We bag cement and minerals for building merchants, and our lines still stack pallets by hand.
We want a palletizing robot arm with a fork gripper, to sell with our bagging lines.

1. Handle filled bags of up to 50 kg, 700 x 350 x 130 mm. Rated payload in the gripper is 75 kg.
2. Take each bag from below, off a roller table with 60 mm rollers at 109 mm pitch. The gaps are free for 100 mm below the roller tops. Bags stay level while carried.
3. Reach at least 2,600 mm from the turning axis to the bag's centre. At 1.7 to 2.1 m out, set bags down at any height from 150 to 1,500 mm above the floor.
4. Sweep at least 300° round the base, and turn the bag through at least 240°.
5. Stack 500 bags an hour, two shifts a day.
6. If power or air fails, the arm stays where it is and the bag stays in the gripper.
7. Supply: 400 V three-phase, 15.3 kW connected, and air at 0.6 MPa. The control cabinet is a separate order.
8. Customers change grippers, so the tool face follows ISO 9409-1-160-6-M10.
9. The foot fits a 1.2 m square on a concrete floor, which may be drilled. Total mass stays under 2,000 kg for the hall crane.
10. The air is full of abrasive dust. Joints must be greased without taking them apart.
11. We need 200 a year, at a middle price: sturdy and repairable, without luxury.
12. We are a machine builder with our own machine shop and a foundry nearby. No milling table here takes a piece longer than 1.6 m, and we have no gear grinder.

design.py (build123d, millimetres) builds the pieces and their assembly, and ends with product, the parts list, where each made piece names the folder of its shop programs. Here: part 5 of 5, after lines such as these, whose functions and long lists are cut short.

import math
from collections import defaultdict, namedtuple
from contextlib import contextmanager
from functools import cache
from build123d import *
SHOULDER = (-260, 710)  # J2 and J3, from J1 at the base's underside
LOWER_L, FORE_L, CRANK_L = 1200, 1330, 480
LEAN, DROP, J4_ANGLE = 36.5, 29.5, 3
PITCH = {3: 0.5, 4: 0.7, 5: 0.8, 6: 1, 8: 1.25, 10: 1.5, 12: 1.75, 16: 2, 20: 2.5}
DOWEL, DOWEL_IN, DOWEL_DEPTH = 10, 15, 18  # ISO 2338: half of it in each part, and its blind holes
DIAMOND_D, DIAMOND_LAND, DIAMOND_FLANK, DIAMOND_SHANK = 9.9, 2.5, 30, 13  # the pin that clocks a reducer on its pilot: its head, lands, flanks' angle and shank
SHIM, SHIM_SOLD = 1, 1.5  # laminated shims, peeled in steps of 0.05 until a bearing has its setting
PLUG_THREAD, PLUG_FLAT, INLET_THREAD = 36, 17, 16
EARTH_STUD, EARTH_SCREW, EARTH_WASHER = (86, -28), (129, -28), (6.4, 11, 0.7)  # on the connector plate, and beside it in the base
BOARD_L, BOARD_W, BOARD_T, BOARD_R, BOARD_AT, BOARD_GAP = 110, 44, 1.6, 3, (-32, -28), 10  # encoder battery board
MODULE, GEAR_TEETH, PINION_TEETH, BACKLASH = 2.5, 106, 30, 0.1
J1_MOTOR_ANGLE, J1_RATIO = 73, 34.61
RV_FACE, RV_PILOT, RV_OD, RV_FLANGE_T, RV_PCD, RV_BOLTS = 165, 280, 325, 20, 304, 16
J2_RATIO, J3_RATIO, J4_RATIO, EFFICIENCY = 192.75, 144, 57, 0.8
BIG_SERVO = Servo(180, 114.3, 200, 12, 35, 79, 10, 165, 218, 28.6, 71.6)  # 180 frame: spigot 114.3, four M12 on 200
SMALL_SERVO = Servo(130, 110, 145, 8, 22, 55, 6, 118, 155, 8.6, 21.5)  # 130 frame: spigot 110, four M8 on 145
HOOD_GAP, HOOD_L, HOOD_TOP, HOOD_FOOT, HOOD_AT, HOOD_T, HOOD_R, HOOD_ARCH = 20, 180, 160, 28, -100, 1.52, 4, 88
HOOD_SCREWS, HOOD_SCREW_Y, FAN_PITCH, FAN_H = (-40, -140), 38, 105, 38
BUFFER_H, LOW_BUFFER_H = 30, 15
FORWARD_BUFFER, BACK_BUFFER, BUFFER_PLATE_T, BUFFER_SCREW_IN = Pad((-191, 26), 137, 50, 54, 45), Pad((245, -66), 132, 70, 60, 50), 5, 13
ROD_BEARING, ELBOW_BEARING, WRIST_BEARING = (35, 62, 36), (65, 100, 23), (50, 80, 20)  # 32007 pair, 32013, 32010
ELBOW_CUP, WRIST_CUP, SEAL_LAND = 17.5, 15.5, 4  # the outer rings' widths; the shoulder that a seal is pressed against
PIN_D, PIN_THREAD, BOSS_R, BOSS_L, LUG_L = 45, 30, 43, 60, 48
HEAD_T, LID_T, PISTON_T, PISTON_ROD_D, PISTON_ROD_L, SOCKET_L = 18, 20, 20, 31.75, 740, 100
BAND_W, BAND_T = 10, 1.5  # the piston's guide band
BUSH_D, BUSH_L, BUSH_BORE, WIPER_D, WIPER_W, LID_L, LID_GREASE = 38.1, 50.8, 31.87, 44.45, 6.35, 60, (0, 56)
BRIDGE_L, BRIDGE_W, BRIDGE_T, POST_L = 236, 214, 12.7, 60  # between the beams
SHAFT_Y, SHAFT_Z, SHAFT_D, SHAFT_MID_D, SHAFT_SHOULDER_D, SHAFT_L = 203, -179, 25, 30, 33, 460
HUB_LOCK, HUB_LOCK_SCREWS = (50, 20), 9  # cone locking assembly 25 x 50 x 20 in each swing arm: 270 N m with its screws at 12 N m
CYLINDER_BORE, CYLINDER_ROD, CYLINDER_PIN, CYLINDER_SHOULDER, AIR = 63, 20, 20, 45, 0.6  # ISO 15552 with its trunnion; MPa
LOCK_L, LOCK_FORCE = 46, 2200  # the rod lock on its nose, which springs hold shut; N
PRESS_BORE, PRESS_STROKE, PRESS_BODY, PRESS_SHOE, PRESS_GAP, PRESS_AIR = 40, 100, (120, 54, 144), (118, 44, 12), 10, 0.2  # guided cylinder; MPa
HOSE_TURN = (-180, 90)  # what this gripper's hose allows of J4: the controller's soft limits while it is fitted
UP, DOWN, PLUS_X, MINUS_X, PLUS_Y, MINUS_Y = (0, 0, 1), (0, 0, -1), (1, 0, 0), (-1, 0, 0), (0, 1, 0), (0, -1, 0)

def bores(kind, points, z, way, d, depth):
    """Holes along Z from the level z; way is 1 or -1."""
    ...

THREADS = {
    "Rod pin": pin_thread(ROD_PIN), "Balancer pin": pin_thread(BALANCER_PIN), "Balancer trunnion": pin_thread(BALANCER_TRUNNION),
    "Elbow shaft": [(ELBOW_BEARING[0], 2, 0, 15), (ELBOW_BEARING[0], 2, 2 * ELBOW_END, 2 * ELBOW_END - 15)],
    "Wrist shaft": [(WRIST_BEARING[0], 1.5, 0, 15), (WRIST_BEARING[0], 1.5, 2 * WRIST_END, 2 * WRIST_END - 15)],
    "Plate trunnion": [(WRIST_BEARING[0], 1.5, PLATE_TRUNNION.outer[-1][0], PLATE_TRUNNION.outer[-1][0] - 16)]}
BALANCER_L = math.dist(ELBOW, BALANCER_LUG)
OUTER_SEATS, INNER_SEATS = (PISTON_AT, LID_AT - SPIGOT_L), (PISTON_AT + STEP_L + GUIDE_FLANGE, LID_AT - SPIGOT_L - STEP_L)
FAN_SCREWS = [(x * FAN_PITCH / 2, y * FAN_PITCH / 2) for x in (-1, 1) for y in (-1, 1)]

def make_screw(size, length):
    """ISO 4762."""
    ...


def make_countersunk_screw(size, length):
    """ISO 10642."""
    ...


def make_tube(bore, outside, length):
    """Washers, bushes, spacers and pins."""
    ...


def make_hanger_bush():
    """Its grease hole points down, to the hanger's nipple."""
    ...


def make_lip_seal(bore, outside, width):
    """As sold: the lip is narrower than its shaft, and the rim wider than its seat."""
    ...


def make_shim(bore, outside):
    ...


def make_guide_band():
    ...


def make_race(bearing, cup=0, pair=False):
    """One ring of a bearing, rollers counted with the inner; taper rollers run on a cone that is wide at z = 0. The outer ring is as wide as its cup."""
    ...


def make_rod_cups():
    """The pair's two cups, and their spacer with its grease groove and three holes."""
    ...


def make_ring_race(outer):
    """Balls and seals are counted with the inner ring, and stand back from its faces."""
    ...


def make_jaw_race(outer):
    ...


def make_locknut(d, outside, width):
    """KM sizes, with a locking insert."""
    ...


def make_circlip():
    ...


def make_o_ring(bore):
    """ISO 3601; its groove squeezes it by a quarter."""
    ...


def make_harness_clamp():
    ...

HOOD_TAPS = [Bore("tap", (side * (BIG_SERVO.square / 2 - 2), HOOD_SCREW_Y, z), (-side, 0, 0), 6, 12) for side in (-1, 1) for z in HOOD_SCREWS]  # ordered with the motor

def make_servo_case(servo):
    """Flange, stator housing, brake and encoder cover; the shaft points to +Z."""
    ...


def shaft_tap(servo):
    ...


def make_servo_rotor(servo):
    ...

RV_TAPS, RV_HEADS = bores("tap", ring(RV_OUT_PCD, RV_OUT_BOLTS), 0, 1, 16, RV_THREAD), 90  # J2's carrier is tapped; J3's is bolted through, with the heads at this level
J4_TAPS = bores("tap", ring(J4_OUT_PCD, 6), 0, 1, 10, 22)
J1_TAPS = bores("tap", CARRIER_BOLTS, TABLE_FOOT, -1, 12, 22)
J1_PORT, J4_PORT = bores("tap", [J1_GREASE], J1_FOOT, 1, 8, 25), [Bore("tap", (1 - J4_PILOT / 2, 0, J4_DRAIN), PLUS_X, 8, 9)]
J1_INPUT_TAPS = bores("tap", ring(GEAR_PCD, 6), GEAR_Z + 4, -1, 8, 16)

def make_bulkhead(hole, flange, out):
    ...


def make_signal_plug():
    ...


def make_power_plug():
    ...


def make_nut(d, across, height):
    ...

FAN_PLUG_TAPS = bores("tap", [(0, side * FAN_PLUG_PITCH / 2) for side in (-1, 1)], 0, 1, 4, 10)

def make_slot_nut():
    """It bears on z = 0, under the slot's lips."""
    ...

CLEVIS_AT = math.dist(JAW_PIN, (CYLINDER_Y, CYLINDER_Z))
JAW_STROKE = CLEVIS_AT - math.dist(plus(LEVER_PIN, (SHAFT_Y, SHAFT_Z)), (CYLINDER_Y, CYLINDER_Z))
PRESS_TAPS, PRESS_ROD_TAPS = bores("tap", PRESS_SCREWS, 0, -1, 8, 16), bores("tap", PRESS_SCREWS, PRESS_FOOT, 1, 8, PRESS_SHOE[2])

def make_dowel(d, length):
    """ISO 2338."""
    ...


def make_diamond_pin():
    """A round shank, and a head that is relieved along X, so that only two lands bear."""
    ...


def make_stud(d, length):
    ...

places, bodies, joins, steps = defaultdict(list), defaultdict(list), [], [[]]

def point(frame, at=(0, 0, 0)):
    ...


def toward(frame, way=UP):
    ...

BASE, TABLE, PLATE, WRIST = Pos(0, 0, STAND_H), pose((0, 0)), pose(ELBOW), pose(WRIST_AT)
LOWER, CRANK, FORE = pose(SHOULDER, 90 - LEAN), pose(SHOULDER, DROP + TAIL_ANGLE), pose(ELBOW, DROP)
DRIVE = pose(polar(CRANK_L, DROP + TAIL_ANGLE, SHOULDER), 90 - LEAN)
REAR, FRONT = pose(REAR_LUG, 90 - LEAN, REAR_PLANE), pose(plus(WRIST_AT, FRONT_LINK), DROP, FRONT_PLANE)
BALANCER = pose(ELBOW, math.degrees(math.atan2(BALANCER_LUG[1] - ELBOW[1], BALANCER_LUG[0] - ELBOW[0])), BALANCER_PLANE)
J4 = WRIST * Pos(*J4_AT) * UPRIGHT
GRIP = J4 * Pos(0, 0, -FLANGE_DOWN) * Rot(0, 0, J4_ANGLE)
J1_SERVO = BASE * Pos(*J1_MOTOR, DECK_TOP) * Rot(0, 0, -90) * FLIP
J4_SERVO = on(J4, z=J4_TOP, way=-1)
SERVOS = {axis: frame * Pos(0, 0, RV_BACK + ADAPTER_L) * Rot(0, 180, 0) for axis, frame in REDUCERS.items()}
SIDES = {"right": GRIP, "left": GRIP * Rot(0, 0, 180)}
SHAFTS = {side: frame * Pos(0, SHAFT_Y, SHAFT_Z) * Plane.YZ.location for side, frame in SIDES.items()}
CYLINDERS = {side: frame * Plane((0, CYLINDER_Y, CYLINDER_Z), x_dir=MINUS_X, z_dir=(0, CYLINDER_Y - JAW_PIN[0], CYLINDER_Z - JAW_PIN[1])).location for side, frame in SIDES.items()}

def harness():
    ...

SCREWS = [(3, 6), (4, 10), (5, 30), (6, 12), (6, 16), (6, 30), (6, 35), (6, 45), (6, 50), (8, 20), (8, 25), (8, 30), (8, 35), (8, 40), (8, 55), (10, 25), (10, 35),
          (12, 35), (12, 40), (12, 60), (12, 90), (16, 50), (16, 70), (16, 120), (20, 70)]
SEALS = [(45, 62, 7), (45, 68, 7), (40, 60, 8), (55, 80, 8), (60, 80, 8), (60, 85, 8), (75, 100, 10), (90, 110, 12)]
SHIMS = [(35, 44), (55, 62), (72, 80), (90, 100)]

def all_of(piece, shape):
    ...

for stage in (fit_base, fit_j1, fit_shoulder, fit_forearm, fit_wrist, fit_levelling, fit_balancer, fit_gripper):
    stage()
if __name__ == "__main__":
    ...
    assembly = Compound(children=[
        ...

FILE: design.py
        *all_of("Slot nut", make_slot_nut()),  # Slot nut
        *all_of("Circlip", make_circlip()),  # Circlip
        *all_of("Servo case", make_servo_case(BIG_SERVO)),  # Servo case
        *all_of("Servo rotor", make_servo_rotor(BIG_SERVO)),  # Servo rotor
        *all_of("Wrist servo case", make_servo_case(SMALL_SERVO)),  # Wrist servo case
        *all_of("Wrist servo rotor", make_servo_rotor(SMALL_SERVO)),  # Wrist servo rotor
        *all_of("Rod bearing inner", make_race(ROD_BEARING, pair=True)),  # Rod bearing inner
        *all_of("Rod bearing outer", make_rod_cups()),  # Rod bearing outer
        *all_of("Elbow bearing inner", make_race(ELBOW_BEARING)),  # Elbow bearing inner
        *all_of("Elbow bearing outer", make_race(ELBOW_BEARING, cup=ELBOW_CUP)),  # Elbow bearing outer
        *all_of("Wrist bearing inner", make_race(WRIST_BEARING)),  # Wrist bearing inner
        *all_of("Wrist bearing outer", make_race(WRIST_BEARING, cup=WRIST_CUP)),  # Wrist bearing outer
        *all_of("Ring bearing inner", make_ring_race(outer=False)),  # Ring bearing inner
        *all_of("Ring bearing outer", make_ring_race(outer=True)),  # Ring bearing outer
        *all_of("Jaw bearing inner", make_jaw_race(outer=False)),  # Jaw bearing inner
        *all_of("Jaw bearing outer", make_jaw_race(outer=True)),  # Jaw bearing outer
        *all_of("Lip seal 45x62x7", make_lip_seal(45, 62, 7)),  # Lip seal 45x62x7
        *all_of("Lip seal 45x68x7", make_lip_seal(45, 68, 7)),  # Lip seal 45x68x7
        *all_of("Lip seal 40x60x8", make_lip_seal(40, 60, 8)),  # Lip seal 40x60x8
        *all_of("Lip seal 55x80x8", make_lip_seal(55, 80, 8)),  # Lip seal 55x80x8
        *all_of("Lip seal 60x80x8", make_lip_seal(60, 80, 8)),  # Lip seal 60x80x8
        *all_of("Lip seal 60x85x8", make_lip_seal(60, 85, 8)),  # Lip seal 60x85x8
        *all_of("Lip seal 75x100x10", make_lip_seal(75, 100, 10)),  # Lip seal 75x100x10
        *all_of("Lip seal 90x110x12", make_lip_seal(90, 110, 12)),  # Lip seal 90x110x12
        *all_of("Rod wiper", make_lip_seal(PISTON_ROD_D, WIPER_D, WIPER_W)),  # Rod wiper
        *all_of("Guide band", make_guide_band()),  # Guide band
        *all_of("Shim 35x44", make_shim(35, 44)),  # Shim 35x44
        *all_of("Shim 55x62", make_shim(55, 62)),  # Shim 55x62
        *all_of("Shim 72x80", make_shim(72, 80)),  # Shim 72x80
        *all_of("Shim 90x100", make_shim(90, 100)),  # Shim 90x100
        *all_of("O-ring 154x3.55", make_o_ring(154)),  # O-ring 154x3.55
        *all_of("O-ring 270x3.55", make_o_ring(270)),  # O-ring 270x3.55
        *all_of("O-ring 274x3.55", make_o_ring(274)),  # O-ring 274x3.55
        *all_of("Locknut KM6", make_locknut(PIN_THREAD, 45, 7)),  # Locknut KM6
        *all_of("Locknut KM10", make_locknut(WRIST_BEARING[0], 70, 11)),  # Locknut KM10
        *all_of("Locknut KM13", make_locknut(ELBOW_BEARING[0], 85, 12)),  # Locknut KM13
        *all_of("Power plug", make_power_plug()),  # Power plug
        *all_of("Signal plug", make_signal_plug()),  # Signal plug
        *all_of("Air inlet", make_bulkhead(INLET_THREAD, 26, 30)),  # Air inlet
        *all_of("Plug nut", make_nut(PLUG_THREAD, 42, 6)),  # Plug nut
        *all_of("Inlet nut", make_nut(INLET_THREAD, 22, 6)),  # Inlet nut
        *all_of("Toothed washer", make_tube(*EARTH_WASHER)),  # Toothed washer
        *all_of("Earth nut", make_nut(6, 10, 5.2)),  # Earth nut
        *all_of("Bronze bush", make_tube(BUSH_BORE, BUSH_D, BUSH_L)),  # Bronze bush
        *all_of("Hanger bush", make_hanger_bush()),  # Hanger bush
        *all_of("Harness clamp", make_harness_clamp()),  # Harness clamp
        *all_of("Washer M20", make_tube(21, 37, 3)),  # Washer M20
        *all_of("Set screw M8x8", make_stud(8, 8)),  # Set screw M8x8
        *all_of("Stud M16x60", make_stud(16, 60)),  # Stud M16x60
        *all_of("Drain plug", make_stud(8, 8)),  # Drain plug
        *all_of("Dowel 10x30", make_dowel(DOWEL, 2 * DOWEL_IN)),  # Dowel 10x30
        *all_of("Diamond pin 10x30", make_diamond_pin()),  # Diamond pin 10x30
        *all_of("Countersunk screw M8x16", make_countersunk_screw(8, 16)),  # Countersunk screw M8x16
        *all_of("Countersunk screw M8x25", make_countersunk_screw(8, 25)),  # Countersunk screw M8x25
        *all_of("Screw M3x6", make_screw(3, 6)),  # Screw M3x6

        *all_of("Screw M4x10", make_screw(4, 10)),  # Screw M4x10
        *all_of("Screw M5x30", make_screw(5, 30)),  # Screw M5x30
        *all_of("Screw M6x12", make_screw(6, 12)),  # Screw M6x12
        *all_of("Screw M6x16", make_screw(6, 16)),  # Screw M6x16
        *all_of("Screw M6x30", make_screw(6, 30)),  # Screw M6x30
        *all_of("Screw M6x35", make_screw(6, 35)),  # Screw M6x35
        *all_of("Screw M6x45", make_screw(6, 45)),  # Screw M6x45
        *all_of("Screw M6x50", make_screw(6, 50)),  # Screw M6x50
        *all_of("Screw M8x20", make_screw(8, 20)),  # Screw M8x20
        *all_of("Screw M8x25", make_screw(8, 25)),  # Screw M8x25
        *all_of("Screw M8x30", make_screw(8, 30)),  # Screw M8x30
        *all_of("Screw M8x35", make_screw(8, 35)),  # Screw M8x35
        *all_of("Screw M8x40", make_screw(8, 40)),  # Screw M8x40
        *all_of("Screw M8x55", make_screw(8, 55)),  # Screw M8x55
        *all_of("Screw M10x25", make_screw(10, 25)),  # Screw M10x25
        *all_of("Screw M10x35", make_screw(10, 35)),  # Screw M10x35
        *all_of("Screw M12x35", make_screw(12, 35)),  # Screw M12x35
        *all_of("Screw M12x40", make_screw(12, 40)),  # Screw M12x40
        *all_of("Screw M12x60", make_screw(12, 60)),  # Screw M12x60
        *all_of("Screw M12x90", make_screw(12, 90)),  # Screw M12x90
        *all_of("Screw M16x50", make_screw(16, 50)),  # Screw M16x50
        *all_of("Screw M16x70", make_screw(16, 70)),  # Screw M16x70
        *all_of("Screw M16x120", make_screw(16, 120)),  # Screw M16x120
        *all_of("Screw M20x70", make_screw(20, 70)),  # Screw M20x70
    ])

    YELLOW, BLACK, BRIGHT = "#f0b90b paint", "blackened steel", "aluminium"
    IRON, C45, ALLOY, STEEL, LIGHT = "ductile iron", "steel C45", "alloy steel 42CrMo4", "mild steel S235", "aluminium 6061-T6"

    def made(material, finish, *names):
        return {name: {"folder": name.lower().replace(" ", "_"), "material": material, "finish": finish} for name in names}

    def bought(name, finish, grams=None, material="steel", threads=()):
        return {"bought": name, "finish": finish, "material": material, **({"grams": grams} if grams else {}), **({"threads": list(threads)} if threads else {})}

    def thread(d, z0, z1, male=False, pitch=None):
        return {"male": male, "d": d, "pitch": pitch or PITCH[d], "from": [0, 0, z0], "to": [0, 0, z1]}

    def tapped(holes):
        return [{"male": False, "d": h.d, "pitch": PITCH[h.d], "from": list(h.at), "to": list(Vector(h.at) + Vector(h.way) * h.depth)} for h in holes]

    def hinge(name, fixed, moves, frame, at=(0, 0, 0), axis=DOWN, **more):
        return {"name": name, "type": "hinge", "on": fixed, "moves": moves, "at": point(frame, at), "axis": toward(frame, axis), **more}

    def slide(name, fixed, moves, frame, axis, **more):
        return {**hinge(name, fixed, moves, frame, axis=axis, **more), "type": "slide"}

    def loop(a, b, frame, at, axis=DOWN):
        return {"between": [a, b], "at": point(frame, at), "axis": toward(frame, axis)}

    def servo_drive(joint, name, k, servo, ratio, speed):
        return {"joint": joint, "by": [f"{name} case-{k}", f"{name} rotor-{k}"], "rated": int(servo.rated * ratio * EFFICIENCY), "peak": int(servo.peak * ratio * EFFICIENCY),
                "speed": speed, "brake": True}

    def air_drive(joint, name, k, area, pressure, speed):
        return {"joint": joint, "by": [f"{name}-{k}", f"{name} rod-{k}"], "rated": int(area * pressure), "peak": int(area * AIR), "speed": speed}

    def post(size, length):
        return [thread(size, 0, -1.5 * size, True), thread(size, length, length - 2.25 * size)]

    BIG = f"AC servo motor, 180 frame, 400 V 4.5 kW {BIG_SERVO.rated} N m, up to 3000 rpm, with 24 V brake of 55 N m, thermistor, 17-bit absolute encoder and four M6 cover holes"
    SMALL = f"AC servo motor, 130 frame, 400 V 1.8 kW {SMALL_SERVO.rated} N m, up to 4000 rpm, with 24 V brake, thermistor and 17-bit absolute encoder"
    RV_C, RV_SMALL = "hollow cycloidal reducer, 3100 N m, 35.6:1", f"cycloidal reducer, 410 N m, {J4_RATIO}:1"
    RV_N = f"cycloidal reducer, flange {RV_OD}, 4900 N m ({J2_RATIO}:1 with a tapped carrier on J2, {J3_RATIO}:1 with a through-bolt carrier on J3)"
    JAW_RAM = f"pneumatic cylinder, bore {CYLINDER_BORE} x {JAW_STROKE:.0f}, cushioned, with spring-applied rod lock of {LOCK_FORCE} N, front trunnion, rod clevis, flow controls and reed switches"
    PRESS_RAM = f"guided pneumatic cylinder, bore {PRESS_BORE} x {PRESS_STROKE}, with reed switches"
    pieces = {
        **made(STEEL, "#d6d0c2 paint", "Stand plate", "Stand end rail", "Stand side rail"),
        **made(IRON, YELLOW, "Base", "Turntable", "Lower arm", "Forearm", "Crank", "Drive rod", "Elbow plate", "Rear rod", "Front rod", "Wrist housing", "Motor adapter"),
        **made(IRON, "black paint", "Balancer head", "Balancer eye", "Jaw lever"),
        **made(ALLOY, BLACK, "Rod pin", "Balancer pin", "Fork pin", "Plate trunnion", "Balancer trunnion"),
        **made(ALLOY, "steel", "J1 pinion", "Centre gear", "Elbow shaft", "Wrist shaft"),
        **made(C45, BLACK, "Fork sleeve", "Rod cap", "Wrist cap", "Plate cap", "Tool flange", "Harness tube"),
        **made(C45, "steel", "Elbow spacer", "Wrist spacer", "Centring ring"),
        **made("acetal (POM)", "white plastic", "Spring guide", "Tube bush"),
        **made(IRON, "steel", "Piston"),
        **made(ALLOY, "zinc steel", "Stop pin"),
        **made(ALLOY, YELLOW, "Stop block", "Back stop block"),
        **made(C45, "zinc steel", "Jaw shaft"),
        **made(C45, "black paint", "Balancer lid"),
        **made("structural steel S355", "black paint", "Balancer barrel"),
        **made("hardened shaft steel", "chrome", "Piston rod"),
        **made("spring steel", "steel", "Outer spring", "Inner spring"),
        **made("steel DC01", "#b5282c paint", "Fan hood"),
        **made(STEEL, "black paint", "Connector plate", "Battery cover", "Wrist bracket", "Clamp plate"),
        **made(STEEL, "zinc steel", "Pinion washer"),
        **made("aluminium 6063-T6", BRIGHT, "Gripper beam"),
        **made(LIGHT, BRIGHT, "Top plate", "Cross bar", "Bridge", "Press plate", "Cylinder hanger", "Swing arm", "Bearing block", "Tine bar"),
        **made(LIGHT, "#d4d3bc paint", "Tine"),
        **made("FR4", "green", "Battery board"),
        "Servo case": bought(BIG, "black paint", 17000, threads=tapped(HOOD_TAPS)), "Servo rotor": bought(BIG, "steel", 9000, threads=tapped(shaft_tap(BIG_SERVO))),
        "Wrist servo case": bought(SMALL, "black paint", 6000), "Wrist servo rotor": bought(SMALL, "steel", 2600, threads=tapped(shaft_tap(SMALL_SERVO))),
        "J1 reducer case": bought(RV_C, YELLOW, 20000, threads=tapped(J1_PORT)), "J1 reducer carrier": bought(RV_C, YELLOW, 54000, threads=tapped(J1_TAPS)),
        "J1 reducer input": bought(RV_C, "steel", 5500, threads=tapped(J1_INPUT_TAPS)),
        "Shoulder reducer case": bought(RV_N, YELLOW, 16000), "Shoulder reducer carrier": bought(RV_N, "steel", 39500, threads=tapped(RV_TAPS)),
        "Crank reducer carrier": bought(RV_N, "steel", 39500), "Shoulder reducer input": bought(RV_N, "steel", 1700),
        "Wrist reducer case": bought(RV_SMALL, "steel", 3500, threads=tapped(J4_PORT)), "Wrist reducer carrier": bought(RV_SMALL, "steel", 5800, threads=tapped(J4_TAPS)),
        "Wrist reducer input": bought(RV_SMALL, "steel", 500),
        **{f"{kind} bearing {race}": bought(name, "steel", grams // 2) for race in ("inner", "outer") for kind, name, grams in (
            ("Rod", "matched taper roller bearing pair 32007 X/DF", 460), ("Elbow", "taper roller bearing 32013 X", 630),
            ("Wrist", "taper roller bearing 32010 X", 370), ("Ring", "sealed ball bearing 61840", 2700))},
        **{f"Jaw bearing {race}": {"bought": "BEARING 6005"} for race in ("inner", "outer")},
        **{f"Lip seal {a}x{b}x{w}": bought(f"shaft seal {a} x {b} x {w}", "black rubber", material="rubber NBR") for a, b, w in SEALS},
        **{f"Shim {a}x{b}": bought(f"laminated peel shim {a} x {b}, peeled from {SHIM_SOLD} to about {SHIM}", "steel") for a, b in SHIMS},
        "Rod wiper": bought("rod wiper 1 1/4 x 1 3/4 x 1/4 inch", "black rubber", material="rubber NBR"),
        "Guide band": {**bought(f"PTFE guide tape {BAND_W} x {BAND_T}, cut from the roll", "#8a6a3a plastic", material="PTFE"), "flexible": True},
        **{f"O-ring {d}x3.55": bought(f"ORING {d}x3.55", "black rubber", material="rubber NBR") for d in (154, 270, 274)},
        **{f"Screw M{d}x{length}": {"bought": f"ISO4762 M{d}x{length}", "finish": YELLOW if (d, length) in ((12, 40), (12, 60), (16, 70)) else "zinc steel"} for d, length in SCREWS},
        "Dowel 10x30": {"bought": "ISO2338 10x30"}, **{f"Countersunk screw {size}": {"bought": f"ISO10642 {size}", "finish": "zinc steel"} for size in ("M8x16", "M8x25")},
        "Diamond pin 10x30": bought(f"diamond locating pin, hardened and ground, shank {DOWEL} x {DIAMOND_SHANK}, head {DIAMOND_D} with lands of {DIAMOND_LAND}, {2 * DOWEL_IN} long", "steel"),
        "Clevis pin": bought("clevis pin 16 with head and groove", "zinc steel"), "E-clip": {"bought": "DIN6799 12"},
        "Lever key": bought("parallel key DIN 6885 A 8 x 7 x 70", "steel"),
        "Locking assembly": bought(f"cone locking assembly {SHAFT_D} x {HUB_LOCK[0]} x {HUB_LOCK[1]} with its nine M6 clamping screws, 380 N m", BLACK),
        **{name: bought(f"polyurethane buffer {pad.length} x {pad.width} x {pad.height}, 95 Shore A, on a steel plate", "black plastic", grams, "polyurethane")
           for name, pad, grams in (("Forward buffer", FORWARD_BUFFER, 220), ("Back buffer", BACK_BUFFER, 380))},
        "Drain plug": {"bought": "ISO4026 M8x8"}, "Earth nut": {"bought": "ISO4032 M6"},
        "Toothed washer": bought("toothed lock washer DIN 6798 A 6.4", "zinc steel"),
        "Locknut KM6": bought("self-locking nut, size KM6", "steel", threads=[thread(PIN_THREAD, 0, 7, pitch=1.5)]),
        "Locknut KM10": bought("self-locking nut, size KM10", "steel", threads=[thread(WRIST_BEARING[0], 0, 11, pitch=1.5)]),
        "Locknut KM13": bought("self-locking nut, size KM13", "steel", threads=[thread(ELBOW_BEARING[0], 0, 12, pitch=2)]),
        "Washer M20": {"bought": "ISO7089 M20"}, "Set screw M8x8": {"bought": "ISO4026 M8x8"}, "Stud M16x60": {"bought": "ROD M16x60"},
        "Circlip": {**bought("circlip DIN 472 62 x 2", BLACK, material="spring steel"), "flexible": True},
        "Bronze bush": bought("self-lubricating bush 1 1/4 x 1 1/2 x 2 inch", "bronze", material="bronze"),
        "Hanger bush": bought("plain bush 20 x 23 x 15 with a 4 mm grease hole", "bronze", material="bronze"),
        "Harness clamp": bought("split cable clamp insert for four cables, 76 x 30", "black rubber", material="rubber EPDM"),
        "Base clamp": bought("split clamp block for four cables", "black plastic", 300, "PP"),
        "Conduit flange": bought("split flange holder for conduit NW 29", "black plastic", 40, "PA6"),
        "Grommet": bought("split grommet for a 56 hole", "black rubber", material="rubber EPDM"),
        "Eye bolt": bought("eye bolt DIN 580 M16", YELLOW, threads=[thread(16, 0, -27, True)]),
        **{name: bought(f"polyurethane buffer 40 x {h} with M8 stud", "black plastic", 2 * h, "polyurethane", [thread(8, 0, -12, True)]) for name, h in (("Buffer", BUFFER_H), ("Low buffer", LOW_BUFFER_H))},
        "Tube fitting": bought("grease line fitting M8 for 6 mm tube", "brass", 15, "brass", [thread(8, 0, -7, True)]),
        "Grease nipple": bought("grease nipple DIN 71412 M8", "zinc steel", threads=[thread(8, 0, -7, True)]),
        "Collar plug": bought("screw plug M8 with collar", "zinc steel", threads=[thread(8, 0, -7, True)]),
        "Power plug": bought("rectangular power connector, size 24B, with 18 poles of 690 V 40 A, 12 of 10 A and earth", "black paint", 750, "aluminium"),
        "Signal plug": bought("keyed 48-pole signal connector", "black paint", 300, "aluminium", [thread(PLUG_THREAD, 0, -14, True, 1.5)]),
        "Air inlet": bought("bulkhead air coupling, 12 mm", "brass", 60, "brass", [thread(16, 0, -14, True, 1.5)]),
        "Plug nut": bought("gland nut M36 x 1.5", "brass", material="brass", threads=[thread(PLUG_THREAD, 0, 6, pitch=1.5)]),
        "Inlet nut": bought("gland nut M16 x 1.5", "brass", material="brass", threads=[thread(16, 0, 6, pitch=1.5)]),
        "Standoff": bought("hexagon spacer M3 x 10", "brass", material="brass", threads=[thread(3, 0, BOARD_GAP)]),
        "Hood post": bought("male-female hexagon spacer M6 x 20", "zinc steel", threads=post(6, HOOD_GAP)),
        "Bridge post": bought("male-female hexagon spacer M8 x 60", "zinc steel", threads=post(8, POST_L)),
        "Fan": bought("fan 120 x 38, 24 V 7 W, with finger guard", "black plastic", 300, "PBT", tapped(bores("tap", FAN_SCREWS, 0, -1, 4, FAN_H))),
        "Fan plug": bought("keyed 4-pole connector in its housing", "black plastic", 120, "PA6", tapped(FAN_PLUG_TAPS)),
        "Conduit clamp": bought("holder for conduit NW 29", "black plastic", 90, "PA6"), "Clamp washer": bought("wide washer DIN 440 6.6", "zinc steel"),
        "Junction box": bought("tool connector box with air and signal outlets", "black paint", 900, "aluminium"),
        "Slot nut": bought("slot nut M8, slot 10", "zinc steel", threads=[thread(8, 3, -7.5)]),
        "Jaw cylinder": bought(JAW_RAM, BRIGHT, 3100, "aluminium"), "Jaw cylinder rod": bought(JAW_RAM, "chrome", 900),
        "Press cylinder": bought(PRESS_RAM, BRIGHT, 2000, "aluminium", tapped(PRESS_TAPS)), "Press cylinder rod": bought(PRESS_RAM, "chrome", 1500, threads=tapped(PRESS_ROD_TAPS)),
        "Valve block": bought("manifold with two bistable 5/2 and one 3/2 solenoid valve 24 V 3 W, non-return valve, pressure switch and a regulator for the press", BRIGHT, 600, "aluminium")}
    for name, cuts in THREADS.items():
        pieces[name]["threads"] = [thread(d, z0, z1, True, pitch) for d, pitch, z0, z1 in cuts]

    product = {
        "name": "Four-axis palletizing robot with fork gripper",
        "yearly": 200,
        "pieces": pieces,
        "bodies": dict(bodies),
        # Screws on moving links get threadlocker; the motors' faces, drain plugs, draw bolts and J1's carrier screws get sealant. No join names these
        "joins": joins,
        "joints": [
            hinge("J1", "base", "turntable", BASE, axis=UP, range=[-170, 170]),
            hinge("J2", "turntable", "lower arm", LOWER, range=[-88 - LEAN, 43 - LEAN], after={"J3": 5}),
            hinge("J3", "turntable", "crank", CRANK, range=[DROP - 120, DROP + 20], after={"J2": -50 - LEAN}),
            hinge("elbow", "lower arm", "forearm", FORE),
            hinge("crank pin", "crank", "drive rod", DRIVE),
            hinge("plate pivot", "lower arm", "elbow plate", PLATE),
            hinge("rear rod foot", "turntable", "rear rod", REAR),
            hinge("wrist pivot", "forearm", "wrist", WRIST),
            hinge("front rod head", "elbow plate", "front rod", FRONT, (FORE_L, 0, 0)),
            # The robot's own range. With this gripper on the flange, the controller's soft limits are set to HOSE_TURN
            hinge("J4", "wrist", "gripper", J4, axis=UP, range=[-360 - J4_ANGLE, 360 - J4_ANGLE]),
            hinge("balancer pivot", "lower arm", "balancer", BALANCER),
            slide("balancer stroke", "balancer", "balancer rod", BALANCER, PLUS_X),
            hinge("J1 gear", "turntable", "J1 gear", BASE, axis=UP),
            hinge("J1 rotor", "turntable", "J1 rotor", J1_SERVO),
            *(hinge(f"{axis} rotor", "turntable", f"{axis} rotor", TABLE, (*SHOULDER, 0)) for axis in SERVOS),
            hinge("J4 rotor", "wrist", "J4 rotor", J4_SERVO),
            *(joint for side in SIDES for joint in (
                hinge(f"{side} jaw", "gripper", f"{side} jaw", SHAFTS[side]),
                hinge(f"{side} trunnion", "gripper", f"{side} cylinder", CYLINDERS[side], axis=PLUS_X),
                slide(f"{side} cylinder", f"{side} cylinder", f"{side} cylinder rod", CYLINDERS[side], UP, range=[0, JAW_STROKE]))),
            slide("press", "gripper", "press plate", GRIP, UP, range=[0, PRESS_STROKE])],
        "loops": [
            loop("drive rod", "forearm", DRIVE, (LOWER_L, 0, 0)), loop("rear rod", "elbow plate", REAR, (LOWER_L, 0, 0)), loop("front rod", "wrist", FRONT, (0, 0, 0)),
            loop("balancer rod", "turntable", BALANCER, (BALANCER_L, 0, 0)),
            *(loop(f"{side} cylinder rod", f"{side} jaw", CYLINDERS[side], (0, 0, -CLEVIS_AT), PLUS_X) for side in SIDES)],
        "couples": [
            {"follows": "J1 gear", "drive": "J1", "ratio": J1_RATIO, "between": ["J1 reducer input-1", "J1 reducer carrier-1"], "unit": True},
            {"follows": "J1 rotor", "drive": "J1 gear", "ratio": -GEAR_TEETH / PINION_TEETH, "between": ["J1 pinion-1", "Centre gear-1"]},
            {"follows": "J2 rotor", "drive": "J2", "ratio": J2_RATIO, "between": ["Shoulder reducer input-1", "Shoulder reducer carrier-1"], "unit": True},
            {"follows": "J3 rotor", "drive": "J3", "ratio": J3_RATIO, "between": ["Shoulder reducer input-2", "Crank reducer carrier-1"], "unit": True},
            {"follows": "J4 rotor", "drive": "J4", "ratio": J4_RATIO, "between": ["Wrist reducer input-1", "Wrist reducer carrier-1"], "unit": True}],
        # At full reach the balancer takes about 2550 N m off J2. The jaws shut on the pull stroke, with 150 N m each; then the rod locks are vented, and add 200 N m,
        # also if the air fails. A bag of 75 kg asks 300 N m of the outer jaw when J1 swings at full speed and reach;
        # with a bag, the controller holds J1 to 82 degrees a second, which asks 143 N m
        "drives": [
            servo_drive("J1", "Servo", 1, BIG_SERVO, J1_RATIO * GEAR_TEETH / PINION_TEETH, 140),
            servo_drive("J2", "Servo", 2, BIG_SERVO, J2_RATIO, 80),
            servo_drive("J3", "Servo", 3, BIG_SERVO, J3_RATIO, 120),
            servo_drive("J4", "Wrist servo", 1, SMALL_SERVO, J4_RATIO, 340),
            *(air_drive(f"{side} cylinder", "Jaw cylinder", k + 1, math.pi / 4 * (CYLINDER_BORE ** 2 - CYLINDER_ROD ** 2), AIR, 200) for k, side in enumerate(SIDES)),
            air_drive("press", "Press cylinder", 1, math.pi / 4 * PRESS_BORE ** 2, PRESS_AIR, 300)],
        "tools": [{"on": "Top plate-1", "at": point(GRIP, (0, 0, -370)), "payload_kg": 75}],  # with the gripper's 48 kg, about 120 at the flange
        "springs": [{"copy": f"{name} spring-1", "from": ["balancer rod", point(BALANCER, (seats[0], 0, 0))], "to": ["balancer", point(BALANCER, (seats[1], 0, 0))]}
                    for name, seats in (("Outer", OUTER_SEATS), ("Inner", INNER_SEATS))],
        # Rails, all from the cabinet, which holds the four drives, the controller and the two-channel stop circuit that cuts drives and brakes:
        #   400 V three-phase, 35 A peak each: drives 1 to 3 > power plug > J1, J2 and J3 cables (4 x 4 mm2) > servos
        #   400 V three-phase, 15 A peak: drive 4 > power plug > arm conduit (4 x 1.5 mm2) > junction box > wrist servo
        #   24 V 5 A: brake outputs 1 to 4 > a pair in each motor's cable; both fans > fan plugs; valve outputs > conduit > hose > valve block
        #   5 V 1 A: encoder inputs 1 to 4 and thermistors > signal plug > shielded pairs beside each motor's cable; 3.6 V backup from the battery board
        #   24 V inputs: reed switches and pressure switch > hose > conduit > signal plug.  Air, 0.6 MPa: inlet > conduit > hose > valve block > cylinders and rod locks
        #   Earth: power plug > stud on the connector plate > strap > base; each motor's frame by the fourth core of its cable. Breakers and fuses are in the cabinet
        "cables": harness(),
        # A crane holds each link until its shaft or screws are in, and the balancer is closed in a press; neither is a step here
        "order": steps[0],
        "show": [
            {"move": {"J2": -62, "J3": -12, "press": PRESS_STROKE}, "seconds": 1.3},
            {"move": {"left cylinder": JAW_STROKE, "right cylinder": JAW_STROKE, "press": 50}, "seconds": 0.6},
            {"move": {"J2": -40, "J3": 22}, "seconds": 0.9},
            {"move": {"J1": 90, "J4": HOSE_TURN[0] / 2}, "seconds": 2.2},
            {"move": {"J2": -72, "J3": 0}, "seconds": 0.8},
            {"move": {"left cylinder": 0, "right cylinder": 0, "press": 0}, "seconds": 0.5},
            {"move": {"J1": 0, "J2": 0, "J3": 0, "J4": 0}, "seconds": 1.4}],
        "stands": False,
        "mounted": ["Stand plate-1", "Stand end rail-1", "Stand end rail-2", "Stand side rail-1", "Stand side rail-2"],
        "spec": {"grams": 1400000, "volts": 400, "watts": 15300, "mates": [["Tool flange-1", "PCD 160"]]}}  # mass is an estimate: robot 1150, gripper 50, stand 200 kg
